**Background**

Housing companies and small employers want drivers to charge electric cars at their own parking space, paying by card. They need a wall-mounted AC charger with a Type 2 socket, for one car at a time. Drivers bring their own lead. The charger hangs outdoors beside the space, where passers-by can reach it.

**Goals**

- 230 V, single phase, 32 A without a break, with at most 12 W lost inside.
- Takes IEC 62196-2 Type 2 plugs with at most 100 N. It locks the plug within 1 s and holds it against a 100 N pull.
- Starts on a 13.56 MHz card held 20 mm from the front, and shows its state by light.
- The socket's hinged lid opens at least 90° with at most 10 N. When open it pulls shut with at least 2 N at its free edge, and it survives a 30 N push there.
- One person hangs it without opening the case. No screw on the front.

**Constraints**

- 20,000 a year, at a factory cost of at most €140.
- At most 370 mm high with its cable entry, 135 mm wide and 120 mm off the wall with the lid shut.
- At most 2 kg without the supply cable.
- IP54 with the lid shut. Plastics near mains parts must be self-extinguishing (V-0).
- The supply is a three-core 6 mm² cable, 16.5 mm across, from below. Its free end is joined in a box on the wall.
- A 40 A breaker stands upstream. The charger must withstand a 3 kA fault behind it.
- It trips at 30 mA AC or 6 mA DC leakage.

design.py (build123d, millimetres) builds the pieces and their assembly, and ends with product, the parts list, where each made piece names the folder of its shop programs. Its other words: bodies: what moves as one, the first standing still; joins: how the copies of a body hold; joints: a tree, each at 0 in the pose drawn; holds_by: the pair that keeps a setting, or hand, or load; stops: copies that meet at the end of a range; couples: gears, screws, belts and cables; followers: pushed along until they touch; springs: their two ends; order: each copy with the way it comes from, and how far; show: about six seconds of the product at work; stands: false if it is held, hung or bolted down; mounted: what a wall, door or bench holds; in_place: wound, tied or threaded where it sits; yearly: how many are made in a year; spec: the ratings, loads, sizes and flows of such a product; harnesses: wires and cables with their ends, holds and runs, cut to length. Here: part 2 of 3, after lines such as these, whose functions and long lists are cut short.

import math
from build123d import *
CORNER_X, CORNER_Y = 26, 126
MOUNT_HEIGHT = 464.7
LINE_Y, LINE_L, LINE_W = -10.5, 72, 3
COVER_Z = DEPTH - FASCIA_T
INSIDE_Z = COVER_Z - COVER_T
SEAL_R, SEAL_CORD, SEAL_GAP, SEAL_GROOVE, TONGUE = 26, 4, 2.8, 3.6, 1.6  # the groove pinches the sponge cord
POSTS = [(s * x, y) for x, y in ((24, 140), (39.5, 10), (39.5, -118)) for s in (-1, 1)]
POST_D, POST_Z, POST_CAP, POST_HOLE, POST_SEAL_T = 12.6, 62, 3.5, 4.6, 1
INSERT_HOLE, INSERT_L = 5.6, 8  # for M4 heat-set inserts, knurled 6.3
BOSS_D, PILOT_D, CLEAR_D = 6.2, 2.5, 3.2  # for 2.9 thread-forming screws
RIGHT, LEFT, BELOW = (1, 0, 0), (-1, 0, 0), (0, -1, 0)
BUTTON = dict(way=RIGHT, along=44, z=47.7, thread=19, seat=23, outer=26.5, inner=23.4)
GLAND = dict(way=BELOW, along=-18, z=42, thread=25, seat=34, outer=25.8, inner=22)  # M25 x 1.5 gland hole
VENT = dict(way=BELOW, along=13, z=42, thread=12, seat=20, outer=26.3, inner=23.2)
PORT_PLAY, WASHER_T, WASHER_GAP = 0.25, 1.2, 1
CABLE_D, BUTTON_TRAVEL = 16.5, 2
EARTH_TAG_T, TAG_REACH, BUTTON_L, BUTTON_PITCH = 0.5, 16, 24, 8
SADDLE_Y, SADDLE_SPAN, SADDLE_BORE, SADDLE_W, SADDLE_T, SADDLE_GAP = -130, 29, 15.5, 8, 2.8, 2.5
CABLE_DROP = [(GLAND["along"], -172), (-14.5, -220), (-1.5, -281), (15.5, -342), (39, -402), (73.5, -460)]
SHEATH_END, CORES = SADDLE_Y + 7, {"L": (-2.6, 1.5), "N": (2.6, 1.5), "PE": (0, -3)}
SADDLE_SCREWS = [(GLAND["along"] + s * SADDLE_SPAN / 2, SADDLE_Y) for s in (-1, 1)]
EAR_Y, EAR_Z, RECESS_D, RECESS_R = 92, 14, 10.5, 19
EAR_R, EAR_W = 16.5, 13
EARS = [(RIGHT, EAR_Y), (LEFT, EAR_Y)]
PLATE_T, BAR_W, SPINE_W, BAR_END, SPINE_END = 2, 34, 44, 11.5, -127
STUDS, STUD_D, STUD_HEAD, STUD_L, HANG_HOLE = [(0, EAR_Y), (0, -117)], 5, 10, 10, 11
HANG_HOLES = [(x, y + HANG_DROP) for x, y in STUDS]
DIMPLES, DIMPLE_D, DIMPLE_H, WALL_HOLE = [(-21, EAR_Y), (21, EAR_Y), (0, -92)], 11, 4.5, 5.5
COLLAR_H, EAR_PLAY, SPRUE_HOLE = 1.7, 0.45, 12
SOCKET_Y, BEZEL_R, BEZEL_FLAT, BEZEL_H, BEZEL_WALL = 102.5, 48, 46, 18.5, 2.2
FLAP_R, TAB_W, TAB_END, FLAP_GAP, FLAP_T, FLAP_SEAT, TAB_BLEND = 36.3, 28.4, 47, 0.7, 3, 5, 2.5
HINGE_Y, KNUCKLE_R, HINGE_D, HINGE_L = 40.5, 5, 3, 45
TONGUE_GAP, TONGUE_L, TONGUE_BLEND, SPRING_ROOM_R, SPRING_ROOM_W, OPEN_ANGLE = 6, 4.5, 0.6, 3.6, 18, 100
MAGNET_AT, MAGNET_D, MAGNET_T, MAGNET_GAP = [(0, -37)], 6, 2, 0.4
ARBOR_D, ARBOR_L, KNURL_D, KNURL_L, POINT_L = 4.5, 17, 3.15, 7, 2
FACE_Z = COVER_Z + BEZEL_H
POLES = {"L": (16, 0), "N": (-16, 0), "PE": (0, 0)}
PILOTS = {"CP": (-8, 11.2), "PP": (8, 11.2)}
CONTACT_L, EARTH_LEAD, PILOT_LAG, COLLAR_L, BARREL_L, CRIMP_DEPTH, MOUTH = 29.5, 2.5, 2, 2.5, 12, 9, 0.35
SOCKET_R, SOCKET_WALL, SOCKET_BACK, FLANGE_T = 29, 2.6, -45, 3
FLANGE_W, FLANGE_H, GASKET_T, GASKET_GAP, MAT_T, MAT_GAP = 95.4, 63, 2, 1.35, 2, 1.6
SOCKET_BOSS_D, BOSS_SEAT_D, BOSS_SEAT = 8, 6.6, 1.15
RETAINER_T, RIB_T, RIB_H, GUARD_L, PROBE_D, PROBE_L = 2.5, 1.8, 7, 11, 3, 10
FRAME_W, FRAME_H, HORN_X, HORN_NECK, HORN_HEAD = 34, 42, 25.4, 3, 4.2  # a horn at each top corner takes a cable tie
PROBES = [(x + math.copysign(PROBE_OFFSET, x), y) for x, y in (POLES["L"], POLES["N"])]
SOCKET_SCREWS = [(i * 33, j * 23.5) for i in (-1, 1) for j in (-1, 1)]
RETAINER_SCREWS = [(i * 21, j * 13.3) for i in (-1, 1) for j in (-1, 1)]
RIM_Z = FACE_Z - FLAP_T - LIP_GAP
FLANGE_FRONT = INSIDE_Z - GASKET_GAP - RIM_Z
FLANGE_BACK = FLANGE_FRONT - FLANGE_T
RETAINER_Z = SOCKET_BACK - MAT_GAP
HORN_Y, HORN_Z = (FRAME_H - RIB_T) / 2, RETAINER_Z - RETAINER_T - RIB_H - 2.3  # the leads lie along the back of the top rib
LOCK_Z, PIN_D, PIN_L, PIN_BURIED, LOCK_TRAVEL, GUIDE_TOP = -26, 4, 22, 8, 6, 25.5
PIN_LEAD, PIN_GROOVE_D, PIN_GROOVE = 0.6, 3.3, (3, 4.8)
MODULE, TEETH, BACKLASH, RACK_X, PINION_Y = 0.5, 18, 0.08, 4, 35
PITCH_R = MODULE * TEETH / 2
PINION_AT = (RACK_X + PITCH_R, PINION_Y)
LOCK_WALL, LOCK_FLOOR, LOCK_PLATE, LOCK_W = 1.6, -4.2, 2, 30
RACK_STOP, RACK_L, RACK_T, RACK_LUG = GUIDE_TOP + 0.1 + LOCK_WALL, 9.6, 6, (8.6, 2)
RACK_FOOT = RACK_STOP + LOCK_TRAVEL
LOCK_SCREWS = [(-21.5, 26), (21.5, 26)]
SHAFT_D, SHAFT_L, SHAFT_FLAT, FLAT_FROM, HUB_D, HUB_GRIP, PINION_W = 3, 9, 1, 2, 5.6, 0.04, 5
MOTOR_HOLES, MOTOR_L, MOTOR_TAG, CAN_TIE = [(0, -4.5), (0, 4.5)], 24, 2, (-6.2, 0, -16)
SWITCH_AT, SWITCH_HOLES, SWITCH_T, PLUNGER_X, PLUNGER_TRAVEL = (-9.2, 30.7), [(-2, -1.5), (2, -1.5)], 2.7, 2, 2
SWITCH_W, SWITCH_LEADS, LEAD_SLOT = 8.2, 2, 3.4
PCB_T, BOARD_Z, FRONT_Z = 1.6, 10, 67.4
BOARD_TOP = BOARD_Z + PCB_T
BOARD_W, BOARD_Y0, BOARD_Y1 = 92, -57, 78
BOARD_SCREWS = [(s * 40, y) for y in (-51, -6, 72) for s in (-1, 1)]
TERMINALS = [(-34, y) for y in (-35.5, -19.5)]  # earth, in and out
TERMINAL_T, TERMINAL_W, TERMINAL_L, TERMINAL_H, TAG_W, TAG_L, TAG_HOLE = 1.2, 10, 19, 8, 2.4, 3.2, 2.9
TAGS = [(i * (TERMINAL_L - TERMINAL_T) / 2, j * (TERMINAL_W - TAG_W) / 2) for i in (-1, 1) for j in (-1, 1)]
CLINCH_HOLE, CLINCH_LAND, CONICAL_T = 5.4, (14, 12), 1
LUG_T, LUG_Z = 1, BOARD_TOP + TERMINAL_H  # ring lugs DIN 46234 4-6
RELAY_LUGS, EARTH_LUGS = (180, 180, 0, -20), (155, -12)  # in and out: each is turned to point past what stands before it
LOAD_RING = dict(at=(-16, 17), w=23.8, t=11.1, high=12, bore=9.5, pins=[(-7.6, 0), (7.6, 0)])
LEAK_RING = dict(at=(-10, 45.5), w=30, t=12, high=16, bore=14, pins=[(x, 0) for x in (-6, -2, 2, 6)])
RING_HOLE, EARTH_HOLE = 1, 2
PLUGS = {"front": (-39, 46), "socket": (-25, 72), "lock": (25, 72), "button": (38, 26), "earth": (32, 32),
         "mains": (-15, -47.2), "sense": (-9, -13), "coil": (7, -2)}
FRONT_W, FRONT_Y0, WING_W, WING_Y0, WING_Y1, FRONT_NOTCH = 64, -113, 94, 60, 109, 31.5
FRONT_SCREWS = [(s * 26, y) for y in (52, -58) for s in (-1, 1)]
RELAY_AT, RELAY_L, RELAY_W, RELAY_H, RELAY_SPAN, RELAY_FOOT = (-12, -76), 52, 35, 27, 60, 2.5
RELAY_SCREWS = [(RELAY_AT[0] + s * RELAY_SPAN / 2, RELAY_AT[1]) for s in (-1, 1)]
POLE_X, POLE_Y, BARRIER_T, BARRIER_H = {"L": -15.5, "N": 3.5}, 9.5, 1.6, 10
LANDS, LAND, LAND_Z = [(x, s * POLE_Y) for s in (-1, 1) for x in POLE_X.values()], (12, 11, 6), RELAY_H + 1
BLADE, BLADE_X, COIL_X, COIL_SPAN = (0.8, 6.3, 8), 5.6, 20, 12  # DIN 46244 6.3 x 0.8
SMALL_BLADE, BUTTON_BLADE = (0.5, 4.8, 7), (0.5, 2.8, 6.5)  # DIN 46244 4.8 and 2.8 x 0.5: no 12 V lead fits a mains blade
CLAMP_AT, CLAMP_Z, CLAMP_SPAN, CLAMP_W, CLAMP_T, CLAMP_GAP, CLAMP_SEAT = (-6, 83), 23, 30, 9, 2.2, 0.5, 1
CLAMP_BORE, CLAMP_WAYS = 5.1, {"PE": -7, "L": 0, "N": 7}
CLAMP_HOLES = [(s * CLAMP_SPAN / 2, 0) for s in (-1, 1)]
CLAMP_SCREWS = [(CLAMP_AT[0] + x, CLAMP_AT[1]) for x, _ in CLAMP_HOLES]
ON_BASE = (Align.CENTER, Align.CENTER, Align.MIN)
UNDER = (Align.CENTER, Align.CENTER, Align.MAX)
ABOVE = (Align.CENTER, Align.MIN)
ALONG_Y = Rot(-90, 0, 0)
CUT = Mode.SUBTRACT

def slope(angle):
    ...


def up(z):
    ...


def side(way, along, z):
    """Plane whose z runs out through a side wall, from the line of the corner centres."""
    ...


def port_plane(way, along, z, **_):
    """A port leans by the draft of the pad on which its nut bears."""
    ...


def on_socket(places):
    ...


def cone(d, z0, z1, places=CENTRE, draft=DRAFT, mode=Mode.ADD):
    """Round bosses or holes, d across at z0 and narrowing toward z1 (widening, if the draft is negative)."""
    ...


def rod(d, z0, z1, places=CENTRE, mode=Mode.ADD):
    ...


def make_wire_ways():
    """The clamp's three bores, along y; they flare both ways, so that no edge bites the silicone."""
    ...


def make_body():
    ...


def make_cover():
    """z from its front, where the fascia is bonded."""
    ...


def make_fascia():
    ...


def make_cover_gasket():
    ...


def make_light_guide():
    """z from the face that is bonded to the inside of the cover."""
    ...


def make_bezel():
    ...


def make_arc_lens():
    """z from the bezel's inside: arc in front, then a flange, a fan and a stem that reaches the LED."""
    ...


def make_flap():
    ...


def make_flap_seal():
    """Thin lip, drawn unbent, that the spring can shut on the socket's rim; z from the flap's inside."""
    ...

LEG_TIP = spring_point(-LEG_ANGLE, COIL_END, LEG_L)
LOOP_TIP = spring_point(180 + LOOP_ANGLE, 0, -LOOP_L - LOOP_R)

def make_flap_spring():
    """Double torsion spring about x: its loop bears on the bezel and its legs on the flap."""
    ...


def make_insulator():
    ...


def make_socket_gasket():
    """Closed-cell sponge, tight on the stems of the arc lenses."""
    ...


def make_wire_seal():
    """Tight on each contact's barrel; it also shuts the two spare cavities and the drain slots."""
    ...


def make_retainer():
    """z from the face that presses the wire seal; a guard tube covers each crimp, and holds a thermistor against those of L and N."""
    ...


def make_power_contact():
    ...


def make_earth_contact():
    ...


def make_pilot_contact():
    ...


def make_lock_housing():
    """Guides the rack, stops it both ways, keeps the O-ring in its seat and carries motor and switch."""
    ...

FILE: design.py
def make_lock_pin():
    """z from the foot of the rack; the groove keys it in the nylon."""
    with BuildPart() as p:
        rod(PIN_D, PIN_BURIED - PIN_L, PIN_BURIED)
        chamfer(p.edges().sort_by(Axis.Z)[0], PIN_LEAD)
        rod(PIN_D, *PIN_GROOVE, mode=CUT)
        rod(PIN_GROOVE_D, *PIN_GROOVE)
    return p.part


def make_rack():
    """Moulded over the lock pin, with a lug that presses the switch; y from its foot."""
    pitch, root, (reach, lug) = math.pi * MODULE, RACK_X - 1.25 * MODULE, RACK_LUG
    half = lambda x: pitch / 4 - BACKLASH / 2 - (x - RACK_X) * slope(20)
    teeth = [(x, PINION_Y - RACK_FOOT + (k - 0.5) * pitch + s * half(x)) for k in range(6)
             for s, x in ((-1, root), (-1, RACK_X + MODULE), (1, RACK_X + MODULE), (1, root))]
    with BuildPart() as p:
        with BuildSketch() as profile:
            Polygon((-RACK_T / 2, 0), (root, 0), *teeth, (root, RACK_L), (-reach, RACK_L), (-reach, RACK_L - lug), (-RACK_T / 2, RACK_L - lug), align=None)
            fillet(profile.vertices().sort_by_distance((-RACK_T / 2, RACK_L - lug, 0))[0], 0.5)
        extrude(amount=RACK_T / 2, both=True)
        add(ALONG_Y * make_lock_pin(), mode=CUT)
    return p.part


def make_pinion():
    """Pressed on the motor's flatted shaft; z from the motor's face."""
    base, involute = PITCH_R * math.cos(math.radians(20)), lambda a: math.tan(a) - a

    def flank(r, k, s):
        half = (math.pi * MODULE / 4 - BACKLASH / 2) / PITCH_R + involute(math.radians(20)) - involute(math.acos(min(base / r, 1)))
        return Vector(r, 0).rotate(Axis.Z, 360 * k / TEETH + s * math.degrees(half))

    root, tip = PITCH_R - 1.25 * MODULE, PITCH_R + MODULE
    with BuildPart() as p:
        with BuildSketch(up(SHAFT_L)):
            with BuildLine():
                for k in range(TEETH):
                    Polyline(flank(base, k - 1, 1), flank(root, k - 1, 1), flank(root, k, -1), flank(base, k, -1))
                    for s in (-1, 1):
                        ThreePointArc(flank(base, k, s), flank(PITCH_R, k, s), flank(tip, k, s))
                    Line(flank(tip, k, -1), flank(tip, k, 1))
            make_face()
        extrude(amount=-PINION_W)
        # The hub seats on the end of the shaft's flat
        rod(HUB_D, FLAT_FROM, SHAFT_L)
        with BuildSketch():
            Circle(SHAFT_D / 2 - HUB_GRIP)
            with Locations((0, SHAFT_FLAT - HUB_GRIP)):
                Rectangle(SHAFT_D, 1, align=ABOVE, mode=CUT)
        extrude(amount=SHAFT_L, mode=CUT)
    return p.part


def make_saddle():
    with BuildPart() as p:
        with BuildSketch(Plane.XZ):
            Circle(SADDLE_BORE / 2 + SADDLE_T)
        extrude(amount=SADDLE_W, both=True)
        with BuildSketch():
            SlotCenterToCenter(SADDLE_SPAN, SADDLE_W)
        extrude(amount=SADDLE_BORE, taper=1, mode=Mode.INTERSECT)
        with BuildSketch():
            SlotCenterToCenter(SADDLE_SPAN, SADDLE_W)
        extrude(amount=SADDLE_T, taper=1)
        with Locations(Rot(90, 0, 0)):
            Cylinder(SADDLE_BORE / 2, 2 * SADDLE_W, mode=CUT)
        rod(3.9, 0, SADDLE_T, [(-SADDLE_SPAN / 2, 0), (SADDLE_SPAN / 2, 0)], CUT)
    return p.part


def make_wire_clamp():
    """A tapered seat under each foot finds its boss."""
    with BuildPart() as p:
        with BuildSketch(Plane.XZ):
            SlotCenterToCenter(2 * max(CLAMP_WAYS.values()), CLAMP_BORE + 2 * CLAMP_T)
        extrude(amount=CLAMP_W, both=True)
        with BuildSketch() as foot:
            SlotCenterToCenter(CLAMP_SPAN, CLAMP_W)
        extrude(amount=CLAMP_W, taper=1, mode=Mode.INTERSECT)
        extrude(foot.sketch, CLAMP_SEAT + CLAMP_T, taper=1)
        add(make_wire_ways(), mode=CUT)
        cone(BOSS_D + 0.6, 0, CLAMP_SEAT, CLAMP_HOLES, 12, CUT)
        rod(CLEAR_D, 0, CLAMP_SEAT + CLAMP_T, CLAMP_HOLES, CUT)
    return p.part


def make_ear():
    """Bent ear with a tapped M4 collar, on a side plane at the back of the case."""
    with BuildPart() as p:
        with BuildSketch(Plane.YZ) as bend:
            Polygon((-PLATE_T, BAR_END - 1), (0, BAR_END - 1), (0, EAR_R - PLATE_T), (EAR_Z, EAR_R - PLATE_T), (EAR_Z, EAR_R), (-PLATE_T, EAR_R), align=None)
            for corner, r in (((0, EAR_R - PLATE_T, 0), PLATE_T), ((-PLATE_T, EAR_R, 0), 2 * PLATE_T)):
                fillet(bend.vertices().sort_by_distance(corner)[0], r)
        extrude(amount=EAR_W / 2, both=True)
        rod(EAR_W, EAR_R - PLATE_T, EAR_R, [(0, EAR_Z)])
        rod(4 + PLATE_T, EAR_R - PLATE_T - COLLAR_H, EAR_R, [(0, EAR_Z)])
        rod(4, 0, EAR_R, [(0, EAR_Z)], CUT)
    return p.part


def plate_outline():
    with BuildSketch(mode=Mode.PRIVATE) as tee:
        with Locations((0, EAR_Y)):
            Rectangle(2 * (CORNER_X + BAR_END), BAR_W)
        with Locations((0, SPINE_END)):
            Rectangle(SPINE_W, EAR_Y - SPINE_END, align=ABOVE)
        fillet(tee.vertices(), 2)
    return tee.sketch


def make_wall_plate():
    """Its dimples bear on the wall and sink the screw heads; the body's studs hang in its two holes, which lines up the side screws."""
    with BuildPart() as p:
        extrude(plate_outline(), PLATE_T, dir=(0, 0, -1))
        with Locations(*[side(way, along, 0) for way, along in EARS]):
            add(make_ear())
        cone(DIMPLE_D + 2 * DIMPLE_H, -PLATE_T, -PLATE_T - DIMPLE_H, DIMPLES, 45)
        cone(DIMPLE_D + 2 * DIMPLE_H, 0, -DIMPLE_H, DIMPLES, 45, CUT)
        rod(WALL_HOLE, -PLATE_T - DIMPLE_H, 0, DIMPLES, CUT)
        rod(HANG_HOLE, -PLATE_T, 0, HANG_HOLES, CUT)
        rod(SPRUE_HOLE, -PLATE_T, 0, mode=CUT)  # clears the stub of the body's sprue
    return p.part


def make_terminal():
    """Bridge with a wide land for an M4 self-clinching nut and four solder tags; z from the top of the board."""
    with BuildPart() as p:
        with BuildSketch(Plane.YZ), Locations((0, TERMINAL_H - 10)):
            RectangleRounded(TERMINAL_L, 20, 2 * TERMINAL_T)
            RectangleRounded(TERMINAL_L - 2 * TERMINAL_T, 20 - 2 * TERMINAL_T, TERMINAL_T, mode=CUT)
        extrude(amount=TERMINAL_W / 2, both=True)
        split(bisect_by=up(-TAG_L))
        with Locations((0, 0, -TAG_L)):
            Box(TERMINAL_W - 2 * TAG_W, TERMINAL_L, TAG_L, align=ON_BASE, mode=CUT)
        with Locations((0, 0, TERMINAL_H - TERMINAL_T)):
            Box(*CLINCH_LAND, TERMINAL_T, align=ON_BASE)
        rod(CLINCH_HOLE, 0, TERMINAL_H, mode=CUT)
    return p.part


def make_power_board():
    with BuildPart() as p:
        with BuildSketch():
            with Locations((0, BOARD_Y0)):
                RectangleRounded(BOARD_W, BOARD_Y1 - BOARD_Y0, 2, align=ABOVE)
            with Locations(*[(math.copysign(BOARD_W / 2, x), y) for x, y in POSTS[2:4]]):
                RectangleRounded(29, 16, 6, mode=CUT)
            with Locations(*BOARD_SCREWS):
                Circle(CLEAR_D / 2, mode=CUT)
            with Locations(*TERMINALS), Locations(*TAGS):
                Circle(TAG_HOLE / 2, mode=CUT)
            with Locations(PLUGS["earth"]):
                Circle(EARTH_HOLE / 2, mode=CUT)
            for ring in (LOAD_RING, LEAK_RING):
                with Locations(ring["at"]), Locations(*ring["pins"]):
                    Circle(RING_HOLE / 2, mode=CUT)
        extrude(amount=PCB_T)
    return p.part


def make_front_board():
    """Two wings pass the socket and carry the LEDs of the arcs."""
    with BuildPart() as p:
        with BuildSketch() as edge:
            with Locations((0, FRONT_Y0)):
                Rectangle(FRONT_W, WING_Y0 - FRONT_Y0, align=ABOVE)
            with Locations((0, WING_Y0)):
                Rectangle(WING_W, WING_Y1 - WING_Y0, align=ABOVE)
            with Locations((0, SOCKET_Y - FRONT_NOTCH)):
                SlotOverall(4 * FRONT_NOTCH, 2 * FRONT_NOTCH, rotation=90, align=(Align.MIN, Align.CENTER), mode=CUT)
            fillet([v for v in edge.vertices() if abs(v.Y - SOCKET_Y) > 1 and abs(v.X) > 1], 2)
            with Locations(*FRONT_SCREWS):
                Circle(CLEAR_D / 2, mode=CUT)
        extrude(amount=PCB_T)
    return p.part


# Bought parts
def make_screw(d, length, head_d, head_h):
    with BuildPart() as p:
        rod(head_d, 0, head_h)
        fillet(p.edges().sort_by(Axis.Z)[-1], head_h / 2)
        rod(d, -length, 0)
        with BuildSketch(up(head_h)):
            RegularPolygon(d / 3, 6)
        extrude(amount=-head_h / 2, mode=CUT)
    return p.part


def make_ring(outside, bore, z0, z1):
    with BuildPart() as p:
        rod(outside, z0, z1)
        if bore:
            rod(bore, z0, z1, mode=CUT)
    return p.part


def make_o_ring(bore, cord):
    with BuildPart() as p:
        Torus((bore + cord) / 2, cord / 2)
    return p.part


def make_hinge_pin():
    with BuildPart() as p:
        rod(HINGE_D, POINT_L - HINGE_L / 2, HINGE_L / 2)
        cone(HINGE_D, POINT_L - HINGE_L / 2, -HINGE_L / 2, draft=30)
        with BuildSketch(up(HINGE_L / 2)), PolarLocations(KNURL_D / 2 - 0.2, 12):
            Circle(0.2)
        extrude(amount=-KNURL_L)
    return p.part


def make_stud():
    shoulder = PLATE_T + 0.3
    with BuildPart() as p:
        with Locations((0, 0, shoulder)):
            add(make_screw(4, shoulder + STUD_L, STUD_HEAD, 2.5))
        rod(STUD_D, 0, shoulder)
    return p.part


def make_land():
    """A relay terminal's block, whose foot is shut in the case."""
    with BuildPart() as p:
        Box(*LAND, align=UNDER)
        with Locations((0, 0, -LAND[2])):
            Box(LAND[0] + 2, LAND[1] + 2, 1.5, align=ON_BASE)
    return p.part


def make_relay():
    """Case with two feet, barriers round the four terminals, and the coil's two blades."""
    live, neutral = POLE_X.values()
    with BuildPart() as p:
        with BuildSketch():
            RectangleRounded(RELAY_L, RELAY_W, 1.5)
        extrude(amount=RELAY_H)
        with BuildSketch():
            RectangleRounded(RELAY_SPAN + 8.5, RELAY_W / 2, 4)
            with GridLocations(RELAY_SPAN, 0, 2, 1):
                Circle(1.75, mode=CUT)
        extrude(amount=RELAY_FOOT)
        with BuildSketch(up(RELAY_H)), Locations(((live + neutral) / 2, 0)):
            Rectangle(2 * (neutral - live), BARRIER_T)
            with GridLocations(neutral - live, 0, 3, 1):
                Rectangle(BARRIER_T, RELAY_W - 3)
        extrude(amount=BARRIER_H)
        with Locations((COIL_X, 0, RELAY_H)), GridLocations(0, COIL_SPAN, 1, 2):
            Box(*SMALL_BLADE, align=ON_BASE)
        with Locations((0, 0, LAND_Z)), Locations(*LANDS):
            add(make_land(), mode=CUT)
    return p.part


def make_relay_terminal():
    """Tapped M4 for a lug, with a blade for a light lead."""
    with BuildPart() as p:
        add(make_land())
        rod(4, -LAND[2], 0, mode=CUT)
        with Locations((BLADE_X, 0)):
            Box(*BLADE, align=ON_BASE)
    return p.part


def make_earth_tag():
    """Its blade is bent away from the wall, for a push-on receptacle."""
    with BuildPart() as p:
        with BuildSketch():
            Circle(12.2)
            Rectangle(TAG_REACH + EARTH_TAG_T / 2, SMALL_BLADE[1], align=(Align.MAX, Align.CENTER))
            Circle(BUTTON["thread"] / 2 + 0.1, mode=CUT)
        extrude(amount=-EARTH_TAG_T)
        with Locations((-TAG_REACH, 0, -EARTH_TAG_T)):
            Box(*SMALL_BLADE, align=UNDER)
    return p.part


def hexagon(flats, z0, z1):
    with BuildSketch(up(z0), mode=Mode.PRIVATE) as six:
        RegularPolygon(flats / 2, 6, major_radius=False, rotation=30)
    extrude(six.sketch, z1 - z0)


def make_nut(thread, flats, high):
    with BuildPart() as p:
        hexagon(flats, -high, 0)
        rod(thread, -high, 0, mode=CUT)
    return p.part


def make_clinch_nut():
    with BuildPart() as p:
        rod(7.9, 0, 2)
        rod(CLINCH_HOLE, -0.9, 0)
        rod(4, -0.9, 2, mode=CUT)
    return p.part


def make_supply_cable():
    with BuildPart() as p:
        with BuildLine():
            Line((GLAND["along"], SHEATH_END), CABLE_DROP[0])
            Spline(*CABLE_DROP, tangents=((0, -1), (0.7, -1)))
        with BuildSketch(Plane((GLAND["along"], SHEATH_END, 0), z_dir=BELOW)):
            Circle(CABLE_D / 2)
        sweep()
    return p.part


def make_gland():
    with BuildPart() as p:
        cone(26, 10, 18.2, draft=9)
        fillet(p.edges().sort_by(Axis.Z)[-1], 1)
        hexagon(29, 0, 4)
        hexagon(27, 5, 10)
        rod(GLAND["thread"], -11, 5)
        rod(CABLE_D, -11, 19, mode=CUT)
    return p.part


def make_vent():
    with BuildPart() as p:
        hexagon(17, 0, 2.5)
        rod(15, 2.5, 4)
        rod(VENT["thread"], -10, 0)
        rod(6, -10, 2, mode=CUT)
    return p.part


def make_button():
    with BuildPart() as p:
        rod(22, 0, 0.6)
        cone(22, 0.6, 2.2, draft=57)
        rod(BUTTON["thread"], -14, 0)
        rod(16, -BUTTON_L, -14)
        with Locations((0, 0, -BUTTON_L)), GridLocations(BUTTON_PITCH, 0, 2, 1):
            Box(*BUTTON_BLADE, align=UNDER)
        rod(14.6, -0.6, 2.2, mode=CUT)
        rod(13.5, -4 - BUTTON_TRAVEL, 0, mode=CUT)
    return p.part


def make_gear_motor():
    with BuildPart() as p:
        with BuildSketch(up(-9)):
            Circle(6)
            Rectangle(10, 12, mode=Mode.INTERSECT)
        extrude(amount=9 - MOTOR_L)
        with Locations((0, 0, -9)):
            Box(10, 12, 9, align=ON_BASE)
        with Locations(*[(x, y, -MOTOR_L - MOTOR_TAG) for x, y in MOTOR_HOLES]):
            Box(1.5, 0.4, MOTOR_TAG, align=ON_BASE)
        rod(4, 0, 0.7)
        rod(3.04, -4, 0.7, mode=CUT)
        rod(1.6, -3, 0, MOTOR_HOLES, CUT)
    return p.part


def make_motor_shaft():
    with BuildPart() as p:
        rod(SHAFT_D, -4, SHAFT_L)
        with Locations((0, SHAFT_FLAT + 0.5, FLAT_FROM)):
            Box(SHAFT_D, 1, SHAFT_L, align=ON_BASE, mode=CUT)
    return p.part


def make_lock_switch():
    with BuildPart() as p:
        Box(SWITCH_W, 6.5, SWITCH_T)
        rod(1.6, -2, 2, SWITCH_HOLES, CUT)
        with Locations((PLUNGER_X, 3.25)):
            Box(1.3, 5.9, 1.9, mode=CUT)
    return p.part


def make_plunger():
    with BuildPart() as p, Locations((PLUNGER_X, 3.8)):
        Box(1.24, 3, 1.84)
    return p.part


def make_sensor(w, t, high, bore, pins, **_):
    with BuildPart() as p:
        with BuildSketch(Plane.XZ):
            Rectangle(w, high, align=ABOVE)
            with Locations((0, high)):
                Circle(w / 2)
                Circle(bore / 2, mode=CUT)
        extrude(amount=t / 2, both=True)
        rod(RING_HOLE - 0.2, -3, 0, pins)
    return p.part


CASE = Pos(0, 0, MOUNT_HEIGHT) * Rot(90, 0, 0)
FACE = CASE * Pos(0, SOCKET_Y, FACE_Z)
HINGE = FACE * Pos(0, HINGE_Y, -KNUCKLE_R)
SOCKET = CASE * Pos(0, SOCKET_Y, RIM_Z)
LOCK = SOCKET * Pos(0, 0, LOCK_Z)
MOTOR = LOCK * Pos(*PINION_AT, LOCK_FLOOR - LOCK_PLATE)
SWITCH = LOCK * Pos(*SWITCH_AT)
BOLT = LOCK * Pos(0, RACK_FOOT)
RELAY = CASE * Pos(*RELAY_AT, BOARD_Z)
SHEATH, CLAMP = CASE * Pos(GLAND["along"], SHEATH_END, GLAND["z"]), CASE * Pos(*CLAMP_AT, CLAMP_Z)
FLIP = Rot(180, 0, 0)
# Seats of the lugs, with y along the barrel
SEATS = {**{f"Relay terminal-{k + 1}": RELAY * Pos(*LANDS[k], LAND_Z) * Rot(0, 0, turn) for k, turn in enumerate(RELAY_LUGS)},
         **{f"Terminal-{k + 1}": CASE * Pos(*TERMINALS[k], LUG_Z) * Rot(0, 0, turn) for k, turn in enumerate(EARTH_LUGS)}}


def port_at(port, r):
    return CASE * port_plane(**port).offset(r).location


def spread(frame, places, z, piece, turn=Location()):
    return [frame * Pos(x, y, z) * turn * piece for x, y in places]


if __name__ == "__main__":
    short_screw, long_screw = make_screw(2.9, 8, 5.5, 2.4), make_screw(2.9, 9.5, 5.5, 2.4)
    lens, side_screw, magnet = make_arc_lens(), make_screw(4, 8, 7.6, 2.2), make_ring(MAGNET_D, 0, 0, MAGNET_T)
    conical, terminal_screw = make_ring(9, 4.3, 0, CONICAL_T), make_screw(4, 6, 8, 3.1)
    button_at, gland_at, vent_at = (port_at(port, port["outer"] + WASHER_GAP) for port in (BUTTON, GLAND, VENT))
    assembly = Compound(children=[
        CASE * make_body(),  # Body-1
        CASE * Pos(0, 0, COVER_Z) * make_cover(),  # Cover-1
        CASE * Pos(0, 0, COVER_Z) * make_fascia(),  # Fascia-1
        CASE * Pos(0, 0, INSIDE_Z - SEAL_GAP / 2) * make_cover_gasket(),  # Cover gasket-1
        CASE * Pos(0, LINE_Y, INSIDE_Z) * make_light_guide(),  # Light guide-1
        *spread(CASE, POSTS, POST_Z, make_ring(INSERT_HOLE + 0.05, 4, -INSERT_L, 0), FLIP),  # Insert
        *spread(CASE, POSTS, POST_Z - POST_CAP, make_ring(8, 4, -POST_SEAL_T, 0)),  # Post seal
        *spread(CASE, POSTS, POST_Z - POST_CAP - POST_SEAL_T, make_screw(4, 12, 8, 3.1), FLIP),  # Cover screw

        *spread(CASE, on_socket(SOCKET_SCREWS), COVER_Z - BOSS_SEAT / 2, make_o_ring(3, 1.5)),  # Bezel seal
        FACE * make_bezel(),  # Bezel-1
        *[FACE * Pos(0, 0, -BEZEL_WALL) * Rot(0, 0, turn) * lens for turn in (0, 180)],  # Arc lens
        FACE * make_flap(),  # Flap-1
        FACE * Pos(0, 0, -FLAP_T) * make_flap_seal(),  # Flap seal-1
        *[FACE * Pos(*MAGNET_AT[0], z - FLAP_SEAT) * magnet for z in (-MAGNET_T, MAGNET_GAP)],  # Magnet
        HINGE * make_flap_spring(),  # Flap spring-1
        HINGE * Rot(0, 90, 0) * make_ring(ARBOR_D, HINGE_D + 0.2, -ARBOR_L / 2, ARBOR_L / 2),  # Spring arbor-1
        HINGE * Rot(0, 90, 0) * make_hinge_pin(),  # Hinge pin-1
        SOCKET * make_insulator(),  # Socket insulator-1
        SOCKET * Pos(0, 0, FLANGE_FRONT - (GASKET_T - GASKET_GAP) / 2) * make_socket_gasket(),  # Socket gasket-1
        *spread(SOCKET, SOCKET_SCREWS, FLANGE_BACK, make_screw(2.9, 16, 5.5, 2.4), FLIP),  # Socket screw
        *spread(SOCKET, [POLES["L"], POLES["N"]], SOCKET_BACK, make_power_contact()),  # Power contact
        *spread(SOCKET, [POLES["PE"]], SOCKET_BACK, make_earth_contact()),  # Earth contact
        *spread(SOCKET, PILOTS.values(), SOCKET_BACK, make_pilot_contact()),  # Pilot contact
        SOCKET * Pos(0, 0, RETAINER_Z - (MAT_T - MAT_GAP) / 2) * make_wire_seal(),  # Wire seal-1
        SOCKET * Pos(0, 0, RETAINER_Z) * make_retainer(),  # Retainer-1
        *spread(SOCKET, RETAINER_SCREWS, RETAINER_Z - RETAINER_T, long_screw, FLIP),  # Retainer screw
        *spread(SOCKET, PROBES, RETAINER_Z - RETAINER_T, make_ring(PROBE_D, 0, -PROBE_L, 0)),  # Thermistor
        LOCK * make_lock_housing(),  # Lock housing-1
        BOLT * ALONG_Y * make_lock_pin(),  # Lock pin-1
        BOLT * make_rack(),  # Rack-1
        LOCK * Pos(0, GUIDE_TOP - 1.05) * Rot(90, 0, 0) * make_o_ring(PIN_D, 1.5),  # Lock seal-1
        MOTOR * make_pinion(),  # Pinion-1
        MOTOR * make_gear_motor(),  # Gear motor-1
        MOTOR * make_motor_shaft(),  # Motor shaft-1
        *spread(MOTOR, MOTOR_HOLES, LOCK_PLATE, make_screw(1.6, 4, 3, 1.6)),  # Motor screw
        SWITCH * make_lock_switch(),  # Lock switch-1
        SWITCH * make_plunger(),  # Switch plunger-1
        *spread(SWITCH, SWITCH_HOLES, SWITCH_T / 2, make_screw(1.4, 7, 2.7, 1.2)),  # Switch screw
        *spread(LOCK, LOCK_SCREWS, LOCK_FLOOR - LOCK_PLATE, long_screw, FLIP),  # Lock screw
        CASE * Pos(0, 0, FRONT_Z) * make_front_board(),  # Front board-1
        *spread(CASE, FRONT_SCREWS, FRONT_Z, short_screw, FLIP),  # Front board screw
        CASE * Pos(0, 0, BOARD_Z) * make_power_board(),  # Power board-1
        *spread(CASE, BOARD_SCREWS, BOARD_TOP, short_screw),  # Board screw
        *spread(CASE, TERMINALS, BOARD_TOP, make_terminal(), Rot(0, 0, 90)),  # Terminal
        *spread(CASE, TERMINALS, LUG_Z - TERMINAL_T, make_clinch_nut(), FLIP),  # Terminal nut
        RELAY * make_relay(),  # Relay-1
        *spread(RELAY, LANDS, LAND_Z, make_relay_terminal()),  # Relay terminal
        *spread(CASE, RELAY_SCREWS, BOARD_Z + RELAY_FOOT, long_screw),  # Relay screw
        *[seat * Pos(0, 0, LUG_T) * conical for seat in SEATS.values()],  # Spring washer
        *[seat * Pos(0, 0, LUG_T + CONICAL_T) * terminal_screw for seat in SEATS.values()],  # Terminal screw
        CASE * Pos(*LOAD_RING["at"], BOARD_TOP) * make_sensor(**LOAD_RING),  # Current transformer-1
        CASE * Pos(*LEAK_RING["at"], BOARD_TOP) * make_sensor(**LEAK_RING),  # Leakage sensor-1
        CASE * Pos(GLAND["along"], SADDLE_Y, GLAND["z"]) * make_saddle(),  # Cable saddle-1
        *spread(CASE, SADDLE_SCREWS, GLAND["z"] + SADDLE_T, make_screw(3.5, 16, 6.6, 2.9)),  # Saddle screw
        CASE * Pos(0, 0, GLAND["z"]) * make_supply_cable(),  # Supply cable-1
        CLAMP * make_wire_clamp(),  # Wire clamp-1
        *spread(CASE, CLAMP_SCREWS, CLAMP_Z + CLAMP_SEAT + CLAMP_T, long_screw),  # Clamp screw
        gland_at * make_gland(),  # Gland-1
        gland_at * make_ring(31, GLAND["thread"], 0.1 - WASHER_T, 0.1),  # Gland washer-1
        port_at(GLAND, GLAND["inner"]) * make_nut(GLAND["thread"], 30, 5),  # Gland nut-1
        vent_at * make_vent(),  # Vent-1
        vent_at * make_ring(17, VENT["thread"], 0.1 - WASHER_T, 0.1),  # Vent washer-1
        port_at(VENT, VENT["inner"]) * make_nut(VENT["thread"], 17, 4),  # Vent nut-1
        button_at * make_button(),  # Button-1
        button_at * make_ring(13.4, 0, -4, 2.2),  # Button cap-1
        button_at * make_ring(22.4, BUTTON["thread"], 0.1 - WASHER_T, 0.1),  # Button washer-1
        port_at(BUTTON, BUTTON["inner"]) * make_earth_tag(),  # Earth tag-1
        port_at(BUTTON, BUTTON["inner"] - EARTH_TAG_T) * make_nut(BUTTON["thread"], 22, 3),  # Button nut-1
        *spread(CASE, STUDS, 0, make_stud(), FLIP),  # Hanging stud
        CASE * make_wall_plate(),  # Wall plate-1
        *spread(CASE, DIMPLES, -DIMPLE_H, make_screw(4.8, 38, 9.1, 3.9)),  # Wall screw
        *[CASE * side(way, along, EAR_Z).offset(RECESS_R).location * side_screw for way, along in EARS],  # Side screw
    ])


def point(frame, *xyz):
    return [round(v, 3) for v in (frame * Pos(*xyz)).position]


def facing(x, y, z):
    return [x, -z, y]


FRONT, BACK, UPWARD, DOWNWARD = facing(0, 0, 1), facing(0, 0, -1), facing(0, 1, 0), facing(0, -1, 0)


def way_of(frame, *xyz):
    return [round(v, 3) for v in (frame * Pos(*xyz)).position - frame.position]


def wire_end(on, by, frame, at, out, row=RIGHT, **more):
    return {"on": on, "by": by, "at": point(frame, *at), "out": way_of(frame, *out), "row": way_of(frame, *row), **more}


def hold(frame, at, along, **more):
    return {"at": point(frame, *at), "along": way_of(frame, *along), **more}


def run(*via, **more):
    """Ends and holds in turn, each with the free length to the next and the points of the case along which it is led."""
    return {"via": [point(CASE, *v) if isinstance(v, tuple) else v for v in via], **more}


def plug(ref, board="Power board-1", **more):
    return {"board": board, "ref": ref, **more}


def lug(terminal, **more):
    return wire_end(terminal, "ring M4", SEATS[terminal], (0, 0, 0), AHEAD, OUT, **more)


def push_on(k, flag=False):
    """Insulated receptacle on a relay terminal's blade; a flag's wire leaves sideways, above the blade."""
    by, high, out, row = ("flag 6.3", BLADE[2], AHEAD, OUT) if flag else ("spade 6.3", BLADE[2] / 2, OUT, AHEAD)
    return wire_end(f"Relay terminal-{k}", by, RELAY * Pos(*LANDS[k - 1], LAND_Z), (BLADE_X, 0, high), out, row)


def crimp(contact, place, **more):
    """A socket contact is crimped on after its wire has been threaded through retainer and seal."""
    return wire_end(contact, "crimp", SOCKET, (*place, SOCKET_BACK - BARREL_L), IN, drawn=contact, fitted_in_place=True, **more)


def socket_wire(pole, net, amps, terminal, contact, *runs):
    """From its lug to the wire clamp, and on to the socket in a loop that lets the cover stand open."""
    return {"name": f"Socket {pole}", "after": contact,
            "ends": {"lug": lug(terminal, after="Saddle screw-2"), "contact": crimp(contact, POLES[pole], amps=32, mm2=6)},
            "holds": {"clamp": hold(CLAMP, (CLAMP_WAYS[pole], 0, 0), AHEAD, by="Wire clamp-1", after="Clamp screw-2")},
            "runs": list(runs), "wires": [[net, "lug.1", "contact.1", f"6 mm2 silicone 600 V {COLOURS[pole]}", amps]]}


AHEAD, OUT, IN = (0, 1, 0), (0, 0, 1), (0, 0, -1)
COLOURS = {"L": "brown", "N": "blue", "PE": "green-yellow", "GND": "black", "+3V3": "red"}
FRONT_NETS = "GND +3V3 GND NSS SCK MISO MOSI READER_RST LINE ARCS".split()
harnesses = [
    # The supply cable's own cores, from the end of its sheath; the earth core has slack, so it is strained last
    {"name": "Supply", "after": "Supply cable-1",
     "ends": {"sheath": wire_end("Supply cable-1", "lead", SHEATH, (0, 0, 0), AHEAD, pins={pole: point(SHEATH, x, 0, z) for pole, (x, z) in CORES.items()}),
              "L": lug("Relay terminal-1"), "N": lug("Relay terminal-2"), "PE": lug("Terminal-1")},
     "runs": [run("sheath", 29, "L"), run("sheath", 29, "N"), run("sheath", 96, (-24, -109, 33), (-42, -96, 26), (-45, -66, 23), "PE")],
     "wires": [[net, f"sheath.{pole}", f"{pole}.1", f"6 mm2 XLPE {COLOURS[pole]}", amps] for pole, net, amps in (("L", "L_IN", 32), ("N", "N_IN", 32), ("PE", "PE", 0))]},
    # Live passes both sensing rings, neutral the leakage ring alone, and earth neither; the earth loop is the longest
    socket_wire("L", "L_OUT", 32, "Relay terminal-3", "Power contact-1",
                run("lug", 144, (-27, -34, 40), (-17, -2, 25), (-15.5, 22, 24), (-12.5, 40, 26), (-12, 52, 25.5), "clamp", dressed=True),
                run("clamp", 128, (-8, 108, 12), (-8, 126, 7), (6, 139, 8), (20, 127, 14), (17, 112, 19), "contact")),
    socket_wire("N", "N_OUT", 32, "Relay terminal-4", "Power contact-2",
                run("lug", 144, (1.5, -36, 40), (1.5, -10, 37), (-2, 20, 33), (-7.5, 38, 29.5), (-7, 52, 28.5), "clamp", dressed=True),
                run("clamp", 125, (3, 104, 13), (4, 122, 7), (-14, 130, 6), (-28, 118, 9), (-22, 106, 17), "contact")),
    socket_wire("PE", "PE", 0, "Terminal-2", "Earth contact-1",
                run("lug", 104, (-29.5, 2, 24), (-27.5, 19, 40), (-29, 38, 36), (-27, 55, 29), "clamp"),
                run("clamp", 142, (-15, 108, 11), (-15, 128, 8), (-4, 144, 14), (11, 134, 20), (4, 114, 20), "contact")),
    # These four leads have no fuse before them: they are short, sleeved, and thick enough to trip the installation's 40 A breaker
    {"name": "Mains feed", "after": "Terminal screw-5",
     "ends": {"J3": plug("J3"), "L": push_on(1), "N": push_on(2)},  # GMSTB 2,5/2-ST-7,62, with ferrules
     "runs": [run("L", 61, (-20, -70, 62), "J3", cover="brown sleeve"), run("N", 62, (-7, -70, 62), "J3", cover="blue sleeve")],
     "wires": [[f"{pole}_IN", f"{pole}.1", f"J3.{k}", f"AWG16 silicone 600 V {COLOURS[pole]}", 0.2] for k, pole in enumerate("LN", 1)]},
    {"name": "Weld sense", "after": "Terminal screw-6",
     "ends": {"J4": plug("J4"), "L": push_on(3, flag=True), "N": push_on(4, flag=True)},  # VHR-3N, its middle way empty
     "runs": [run("L", 60, (-20, -30, 52), "J4", cover="brown sleeve"), run("N", 60, (-4, -30, 52), "J4", cover="blue sleeve")],
     "wires": [[f"{pole}_OUT", f"{pole}.1", f"J4.{k}", f"AWG16 silicone 600 V {COLOURS[pole]}", 0.001] for k, pole in enumerate("LN", 1)]},
    # Low-voltage leads are sleeved where they can reach a mains wire; no two plugs on the board are alike
    {"name": "Relay coil", "after": "Relay screw-2",
     "ends": {"J5": plug("J5"), "coil": wire_end("Relay-1", "spade 4.8", RELAY, (COIL_X, 0, RELAY_H + SMALL_BLADE[2] / 2), OUT, AHEAD, pitch=COIL_SPAN)},
     "runs": [run("coil", 98, (10, -74, 61), (17, -58, 56), (16, -34, 32), (8, -5, 32), "J5", cover="sleeve", dressed=True)],
     "wires": [["COIL_FEED", "J5.1", "coil.1", "AWG24 red", 0.14], ["COIL", "J5.2", "coil.2", "AWG24 black", 0.14]]},
    {"name": "Button", "after": "Button nut-1",
     "ends": {"J10": plug("J10"), "button": wire_end("Button-1", "spade 2.8", port_at(BUTTON, BUTTON["outer"] + WASHER_GAP - BUTTON_L),
                                                     (0, 0, -BUTTON_BLADE[2] / 2), IN, pitch=BUTTON_PITCH)},
     "runs": [run("button", 75, (9, 37, 50), (18, 24, 52), (34, 22, 46), (39, 26, 33), "J10", cover="sleeve")],
     "wires": [["BUTTON", "J10.1", "button.1", "AWG24 white", 0.001], ["GND", "J10.2", "button.2", "AWG24 black", 0.001]]},
    {"name": "Button earth", "after": "Leakage sensor-1",
     "ends": {"J12": plug("J12"), "tag": wire_end("Earth tag-1", "spade 4.8", port_at(BUTTON, BUTTON["inner"] - EARTH_TAG_T),
                                                  (-TAG_REACH, 0, -SMALL_BLADE[2] / 2), IN, AHEAD, after="Button nut-1")},
     "runs": [run("tag", 45, (25, 30, 42), "J12")],
     "wires": [["GND>PE", "J12.1", "tag.1", "1.5 mm2 green-yellow"]]},
    {"name": "Socket signals", "after": "Pilot contact-2",
     "ends": {"J8": plug("J8", fitted_in_place=True, after="Clamp screw-2"),  # its housing goes on after the sleeve
              **{name: crimp(f"Pilot contact-{k}", place) for k, (name, place) in enumerate(PILOTS.items(), 1)},
              **{f"NTC {pole}": wire_end(f"Thermistor-{k}", "lead", SOCKET, (*PROBES[k - 1], RETAINER_Z - RETAINER_T - PROBE_L), IN, AHEAD, pitch=1, after="Thermistor-2")
                 for k, pole in enumerate("LN", 1)}},
     "holds": {"horn": hold(SOCKET, (-HORN_X, HORN_Y, HORN_Z), LEFT, tie="Retainer-1", after="Thermistor-2")},
     "runs": [run("CP", 28, (-11, 118, 29), "horn", cover="sleeve"), run("PP", 42, (2, 119, 29), "horn", cover="sleeve"),
              run("NTC L", 65, (22, 110, 30), (10, 121, 34), "horn", cover="sleeve"), run("NTC N", 32, (-21, 110, 30), (-17, 119, 33), "horn", cover="sleeve"),
              run("horn", 130, (-40, 120, 38), (-42, 98, 50), (-36, 68, 58), (-27, 56, 46), "J8", cover="sleeve")],
     "wires": [["CP", "J8.1", "CP.1", "AWG22 white", 0.012], ["PP", "J8.2", "PP.1", "AWG22 orange", 0.003],
               ["NTC_L", "J8.3", "NTC L.1", "AWG26 PTFE red", 0.001], ["GND", "J8.4", "NTC L.2", "AWG26 PTFE red", 0.001],
               ["NTC_N", "J8.5", "NTC N.1", "AWG26 PTFE red", 0.001], ["GND", "J8.6", "NTC N.2", "AWG26 PTFE red", 0.001]]},
    {"name": "Lock", "after": "Switch screw-2",
     "ends": {"J9": plug("J9", after="Clamp screw-2"),
              "motor": wire_end("Gear motor-1", "solder", MOTOR, (0, 0, -MOTOR_L - MOTOR_TAG), IN, AHEAD, pitch=math.dist(*MOTOR_HOLES)),
              "switch": wire_end("Lock switch-1", "lead", SWITCH, (-SWITCH_W / 2, SWITCH_LEADS, 0), LEFT, AHEAD, pitch=1.1)},
     "holds": {"can": hold(MOTOR, CAN_TIE, IN, tie="Gear motor-1"), "horn": hold(SOCKET, (HORN_X, HORN_Y, HORN_Z), RIGHT, tie="Retainer-1", after="Lock screw-2")},
     "runs": [run("switch", 36, (-16.5, 135, 63), (-10, 136, 57), "can", 41, (5, 131, 34), "horn", cover="sleeve"), run("motor", 31, (11, 131, 30), "horn", cover="sleeve"),
              run("horn", 130, (40, 120, 38), (42, 98, 50), (34, 70, 58), (22, 59, 46), "J9", cover="sleeve")],
     "wires": [["MOTOR_A", "J9.1", "motor.1", "AWG26 red", 0.12], ["MOTOR_B", "J9.2", "motor.2", "AWG26 black", 0.12],
               ["LOCKED", "J9.3", "switch.1", "AWG26 violet", 0.001], ["GND", "J9.4", "switch.2", "AWG26 grey", 0.001]]},
    {"name": "Front board", "after": "Clamp screw-2",
     "ends": {"J11": plug("J11"), "J1": plug("J1", "Front board-1")},
     "runs": [run("J11", 150, (-37, 43, 42), (-27, 28, 56), (-18, 6, 58), (-2, 2, 57), (3, 18, 55), (-7, 36, 51), "J1", cover="sleeve")],
     "wires": [[net, f"J11.{k}", f"J1.{k}", f"AWG26 {COLOURS.get(net, 'grey')}", 0.2 if net in COLOURS else 0.01] for k, net in enumerate(FRONT_NETS, 1)]},
]


def made(folder, material, finish, **more):
    return {"folder": folder, "material": material, "finish": finish, **more}


def thread(male, d, pitch, start, end):
    return {"male": male, "d": d, "pitch": pitch, "from": list(start), "to": list(end)}


def threaded(name, finish, material, male, d, pitch, length):
    return {"bought": name, "finish": finish, "material": material, "threads": [thread(male, d, pitch, (0, 0, 0), (0, 0, -length))]}


def copies(name, count):
    return [f"{name}-{k + 1}" for k in range(count)]


def put(names, way, travel):
    return {"put": [names] if isinstance(names, str) else names, "from": list(way), "travel": travel}


def screw_down(*lugs):
    return [put([f"{name}-{k}" for k in lugs], FRONT, 70) for name in ("Spring washer", "Terminal screw")]


def outward(port, sense=1):
    return facing(*(port_plane(**port).z_dir * sense))


def fitting(name, port, *moving, under_nut=()):
    """A threaded fitting goes in from outside over its washer; its nut follows from inside."""
    return [put(f"{name} washer-1", outward(port), 10), put([f"{name}-1", *moving], outward(port), 40),
            *[put(part, outward(port, -1), 32 if moving else 7) for part in (*under_nut, f"{name} nut-1")]]


RUBBER = {"finish": "black rubber", "material": "rubber EPDM"}
NYLON, STAINLESS = "PA6-GF30 V0", "stainless steel 304"
GEAR_MOTOR, PUSH_BUTTON = "N20 gear motor 12 V 1:298 50 rpm", "push button 19 mm IP65 momentary 24 V 1 A"
MICRO_SWITCH = "long-stroke detector switch 8.2 x 6.5 x 2.7, on at 0.5 of 2 mm, 12 V 50 mA, with leads"
CONTACTS = [*copies("Power contact", 2), "Earth contact-1", *copies("Pilot contact", 2)]
POWER_RELAY = "power relay 2 NO 40 A 277 V, coil 12 V 1.7 W, flange mount, M4 screw terminals"
CLINCHED = list(zip(copies("Terminal", 2), copies("Terminal nut", 2)))
LOCK_TURN = math.degrees(LOCK_TRAVEL / PITCH_R)

product = {
    "name": "Wall-mounted 7 kW AC EV charger with Type 2 socket",
    "yearly": 20000,
    "pieces": {
        "Body": made("body", "PC-ABS V0", "#d9dcdc plastic"),
        "Cover": made("cover", "PC-ABS V0", "#15161a plastic"),
        "Fascia": made("fascia", "PC", "#08090c gloss plastic"),
        "Cover gasket": made("cover_gasket", "foam", "grey rubber"),  # closed-cell EPDM sponge
        "Light guide": made("light_guide", "PC", "#35c04a plastic"),
        "Bezel": made("bezel", "PC V0", "#2c2f35 plastic"),
        "Arc lens": made("arc_lens", "PC", "#35c04a plastic"),
        "Flap": made("flap", "PC V0", "#2c2f35 plastic"),
        "Flap seal": made("flap_seal", "rubber EPDM", "black rubber", flexible=True),  # 40 Shore A; the lip bends 0.5 on the rim
        "Flap spring": made("flap_spring", "stainless spring steel 301", "stainless steel"),
        "Socket insulator": made("socket_insulator", NYLON, "black plastic"),
        "Socket gasket": made("socket_gasket", "foam", "black rubber"),  # closed-cell EPDM sponge
        "Power contact": made("power_contact", "phosphor bronze", "silver"),
        "Earth contact": made("earth_contact", "phosphor bronze", "silver"),
        "Pilot contact": made("pilot_contact", "phosphor bronze", "silver"),
        "Wire seal": made("wire_seal", "silicone", "#c8502d rubber"),
        "Retainer": made("retainer", NYLON, "black plastic"),
        "Lock housing": made("lock_housing", NYLON, "black plastic"),
        "Lock pin": made("lock_pin", STAINLESS, "stainless steel"),
        "Rack": made("rack", NYLON, "black plastic"),
        "Pinion": made("pinion", "acetal (POM)", "white plastic"),
        "Front board": made("front_board", "FR4", "green"),
        "Power board": made("power_board", "FR4", "green"),
        "Terminal": made("terminal", "brass C260", "tin"),
        "Cable saddle": made("cable_saddle", NYLON, "black plastic"),
        "Wire clamp": made("wire_clamp", NYLON, "black plastic"),
        "Wall plate": made("wall_plate", "galvanised steel DX51D", "zinc steel", threads=[
            thread(False, 4, 0.7, *(side(way, along, EAR_Z).offset(r).origin for r in (EAR_R, EAR_R - PLATE_T - COLLAR_H))) for way, along in EARS]),
        "Insert": threaded("heat-set insert M4 x 8, knurl 6.3, for a 5.6 hole", "brass", "brass C360", False, 4, 0.7, INSERT_L),
        "Post seal": {"bought": "bonded seal M4, 8 x 1, self-centring", "finish": "stainless steel", "material": STAINLESS},  # its rubber lip grips the screw
        "Hanging stud": threaded("shoulder screw for plastics 4 x 10, shoulder 5 x 2.3, head 10", "stainless steel", STAINLESS, True, 4, -1.5, STUD_L),
        "Magnet": {"bought": "MAGNET 6x2"},
        "Bezel seal": {"bought": "ORING 3x1.5", **RUBBER},
        "Lock seal": {"bought": "ORING 4x1.5", **RUBBER},
        "Hinge pin": {"bought": "knurled pin 3 x 45, pointed, straight knurl 3.15 x 7 at the other end", "finish": "stainless steel", "material": STAINLESS},
        "Spring arbor": {"bought": "spacer 4.5 x 3.2 x 17", "finish": "black plastic", "material": "PA6"},
        "Cover screw": {"bought": "ISO7045 M4x12", "finish": "stainless steel", "material": STAINLESS},
        "Side screw": {"bought": "ISO7380 M4x8", "finish": "stainless steel", "material": STAINLESS},
        "Wall screw": {"bought": "TAPPING 4.8x38", "finish": "stainless steel", "material": STAINLESS},  # its plug belongs to the wall
        "Socket screw": {"bought": "TAPPING 2.9x16"},
        "Retainer screw": {"bought": "TAPPING 2.9x9.5"},
        "Lock screw": {"bought": "TAPPING 2.9x9.5"},
        "Front board screw": {"bought": "TAPPING 2.9x8"},
        "Board screw": {"bought": "TAPPING 2.9x8"},
        "Relay screw": {"bought": "TAPPING 2.9x9.5"},
        "Saddle screw": {"bought": "TAPPING 3.5x16"},
        "Clamp screw": {"bought": "TAPPING 2.9x9.5"},
        "Motor screw": {"bought": "ISO4762 M1.6x4"},  # set with thread locker
        "Switch screw": {"bought": "TAPPING 1.4x7"},
        "Terminal screw": {"bought": "ISO7045 M4x6"},
        "Terminal nut": {"bought": "CLINCH M4"},
        "Spring washer": {"bought": "conical spring washer DIN 6796 M4", "finish": "zinc steel", "material": "spring steel"},
        "Thermistor": {"bought": "NTC thermistor probe 10k, 3 x 10, insulated for 4 kV", "finish": "black plastic", "material": "cast epoxy"},
        "Gear motor": {"bought": GEAR_MOTOR, "finish": "steel", "material": "steel", "grams": 9,
                       "threads": [thread(False, 1.6, 0.35, (x, y, 0), (x, y, -3)) for x, y in MOTOR_HOLES]},
        "Motor shaft": {"bought": GEAR_MOTOR, "finish": "steel", "material": "steel"},
        "Lock switch": {"bought": MICRO_SWITCH, "finish": "black plastic", "material": "PBT-GF30"},
        "Switch plunger": {"bought": MICRO_SWITCH, "finish": "red plastic", "material": "PBT-GF30"},
        "Relay": {"bought": POWER_RELAY, "finish": "black plastic", "material": "PBT-GF30 V0", "grams": 85},
        "Relay terminal": {**threaded(POWER_RELAY, "tin", "brass C260", False, 4, 0.7, LAND[2]), "grams": 6},
        "Current transformer": {"bought": "current transformer 40 A 1000:1, bore 9.5", "finish": "black plastic", "material": "PBT-GF30 V0", "grams": 16},
        "Leakage sensor": {"bought": "residual current sensor 30 mA AC 6 mA DC, 12 V", "finish": "black plastic", "material": "PBT-GF30 V0", "grams": 25},
        # The supply cable is fitted at the factory and ends in the installation's box, so the case stays shut on the wall
        "Supply cable": {"bought": "mains cable H07BZ5-F 3 x 6 mm2 450/750 V, 16.5 across", "finish": "#26282c rubber", "material": "rubber CR", "grams": 160},
        "Gland": threaded("cable gland M25 x 1.5 IP68, 13 to 18 mm", "black plastic", "PA6", True, 25, 1.5, 11),
        "Gland nut": threaded("locknut M25 x 1.5", "black plastic", "PA6", False, 25, 1.5, 5),
        "Gland washer": {"bought": "sealing washer M25", **RUBBER},
        "Vent": threaded("membrane vent M12 x 1.5 IP67", "black plastic", "PA6", True, 12, 1.5, 10),
        "Vent nut": threaded("locknut M12 x 1.5", "black plastic", "PA6", False, 12, 1.5, 4),
        "Vent washer": {"bought": "sealing washer M12", **RUBBER},
        "Button": {**threaded(PUSH_BUTTON, "stainless steel", STAINLESS, True, 19, 1, 14), "grams": 18},
        "Button cap": {"bought": PUSH_BUTTON, "finish": "stainless steel", "material": STAINLESS, "grams": 2},
        "Button nut": threaded("panel nut M19 x 1", "nickel", "brass C360", False, 19, 1, 3),
        "Earth tag": {"bought": "earth tag M19", "finish": "tin", "material": "brass C260"},
        "Button washer": {"bought": "sealing washer M19", **RUBBER},
    },
    "bodies": {"case": ["Body-1"], "flap": ["Flap-1", "Flap seal-1", "Magnet-2"], "pinion": ["Pinion-1", "Motor shaft-1"],
               "bolt": ["Lock pin-1", "Rack-1"], "plunger": ["Switch plunger-1"], "cap": ["Button cap-1"]},
    "joins": [
        ["Fascia-1", "Cover-1", "glue"], ["Light guide-1", "Cover-1", "glue"],
        *[[lens, "Bezel-1", "glue"] for lens in copies("Arc lens", 2)],
        *[[insert, "Cover-1", "press"] for insert in copies("Insert", 6)],  # knurled and melted in hot
        *[[nut, terminal, "press"] for terminal, nut in CLINCHED],  # the brass flows into the nut's undercut
        ["Hinge pin-1", "Bezel-1", "press"], ["Flap seal-1", "Flap-1", "glue"], ["Magnet-1", "Bezel-1", "glue"], ["Magnet-2", "Flap-1", "glue"],
        *[[probe, "Retainer-1", "glue"] for probe in copies("Thermistor", 2)],
        ["Supply cable-1", "Cable saddle-1", "clamp"], *[["Wire seal-1", contact, "press"] for contact in CONTACTS],
        ["Pinion-1", "Motor shaft-1", "press"], ["Rack-1", "Lock pin-1", "overmould"],
        *[[part, "Power board-1", "solder"] for part in (*copies("Terminal", 2), "Current transformer-1", "Leakage sensor-1")],
    ],
    "joints": [
        {"name": "flap", "type": "hinge", "on": "case", "moves": "flap", "at": point(HINGE), "axis": [-1, 0, 0], "range": [0, OPEN_ANGLE]},
        {"name": "motor", "type": "hinge", "on": "case", "moves": "pinion", "at": point(MOTOR), "axis": FRONT, "range": [0, LOCK_TURN],
         "holds_by": ["Gear motor-1", "Motor shaft-1"]},  # by the friction of its gears
        {"name": "lock", "type": "slide", "on": "case", "moves": "bolt", "at": point(LOCK, 0, GUIDE_TOP, 0), "axis": DOWNWARD, "range": [0, LOCK_TRAVEL]},
        {"name": "switch", "type": "slide", "on": "case", "moves": "plunger", "at": point(SWITCH, PLUNGER_X, 3, 0), "axis": DOWNWARD, "range": [0, PLUNGER_TRAVEL]},
        {"name": "button", "type": "slide", "on": "case", "moves": "cap", "at": point(port_at(BUTTON, BUTTON["outer"])), "axis": outward(BUTTON, -1), "range": [0, BUTTON_TRAVEL]},
    ],
    "stops": [
        {"joint": "flap", "at": 0, "between": ["Flap-1", "Bezel-1"]}, {"joint": "flap", "at": OPEN_ANGLE, "between": ["Flap-1", "Bezel-1"]},
        {"joint": "lock", "at": 0, "between": ["Rack-1", "Lock housing-1"]}, {"joint": "lock", "at": LOCK_TRAVEL, "between": ["Rack-1", "Lock housing-1"]},
    ],
    "couples": [{"follows": "lock", "drive": "motor", "ratio": LOCK_TRAVEL / LOCK_TURN, "between": ["Rack-1", "Pinion-1"]}],
    "followers": [{"joint": "switch", "between": ["Switch plunger-1", "Rack-1"], "toward": -1}],
    "springs": [{"copy": "Flap spring-1", "from": ["case", point(HINGE, *LOOP_TIP)], "to": ["flap", point(HINGE, *LEG_TIP)]}],
    "harnesses": harnesses,
    "order": [
        {"group": "lock", "steps": [
            {"put": ["Lock housing-1"]}, put(["Gear motor-1", "Motor shaft-1"], BACK, 20), put(copies("Motor screw", 2), FRONT, 15),
            put("Pinion-1", FRONT, 15), put(["Lock switch-1", "Switch plunger-1"], FRONT, 15), put(copies("Switch screw", 2), FRONT, 15)]},
        {"group": "bolt", "steps": [{"put": ["Lock pin-1"]}, put("Rack-1", UPWARD, 15)]},
        # The contacts go in on their wires, along which seal and retainer follow
        {"group": "socket", "steps": [
            {"put": ["Socket insulator-1"]}, put(CONTACTS, BACK, 45),
            put("Wire seal-1", BACK, 20), put("Retainer-1", BACK, 20), put(copies("Retainer screw", 4), BACK, 25), put(copies("Thermistor", 2), BACK, 20),
            put("Lock seal-1", UPWARD, 20), put("@bolt", UPWARD, 25), put("@lock", BACK, 45), put(copies("Lock screw", 2), BACK, 35)]},
        {"group": "spring", "steps": [{"put": ["Flap spring-1"]}, put("Spring arbor-1", RIGHT, 30)]},
        {"group": "flap", "steps": [{"put": ["Flap-1"]}, put(["Flap seal-1", "Magnet-2"], BACK, 15), put("@spring", BACK, 15)]},
        {"group": "bezel", "steps": [
            {"put": ["Bezel-1"]}, put(copies("Arc lens", 2), BACK, 25), put("Magnet-1", FRONT, 10), put("@flap", FRONT, 20), put("Hinge pin-1", RIGHT, 60)]},
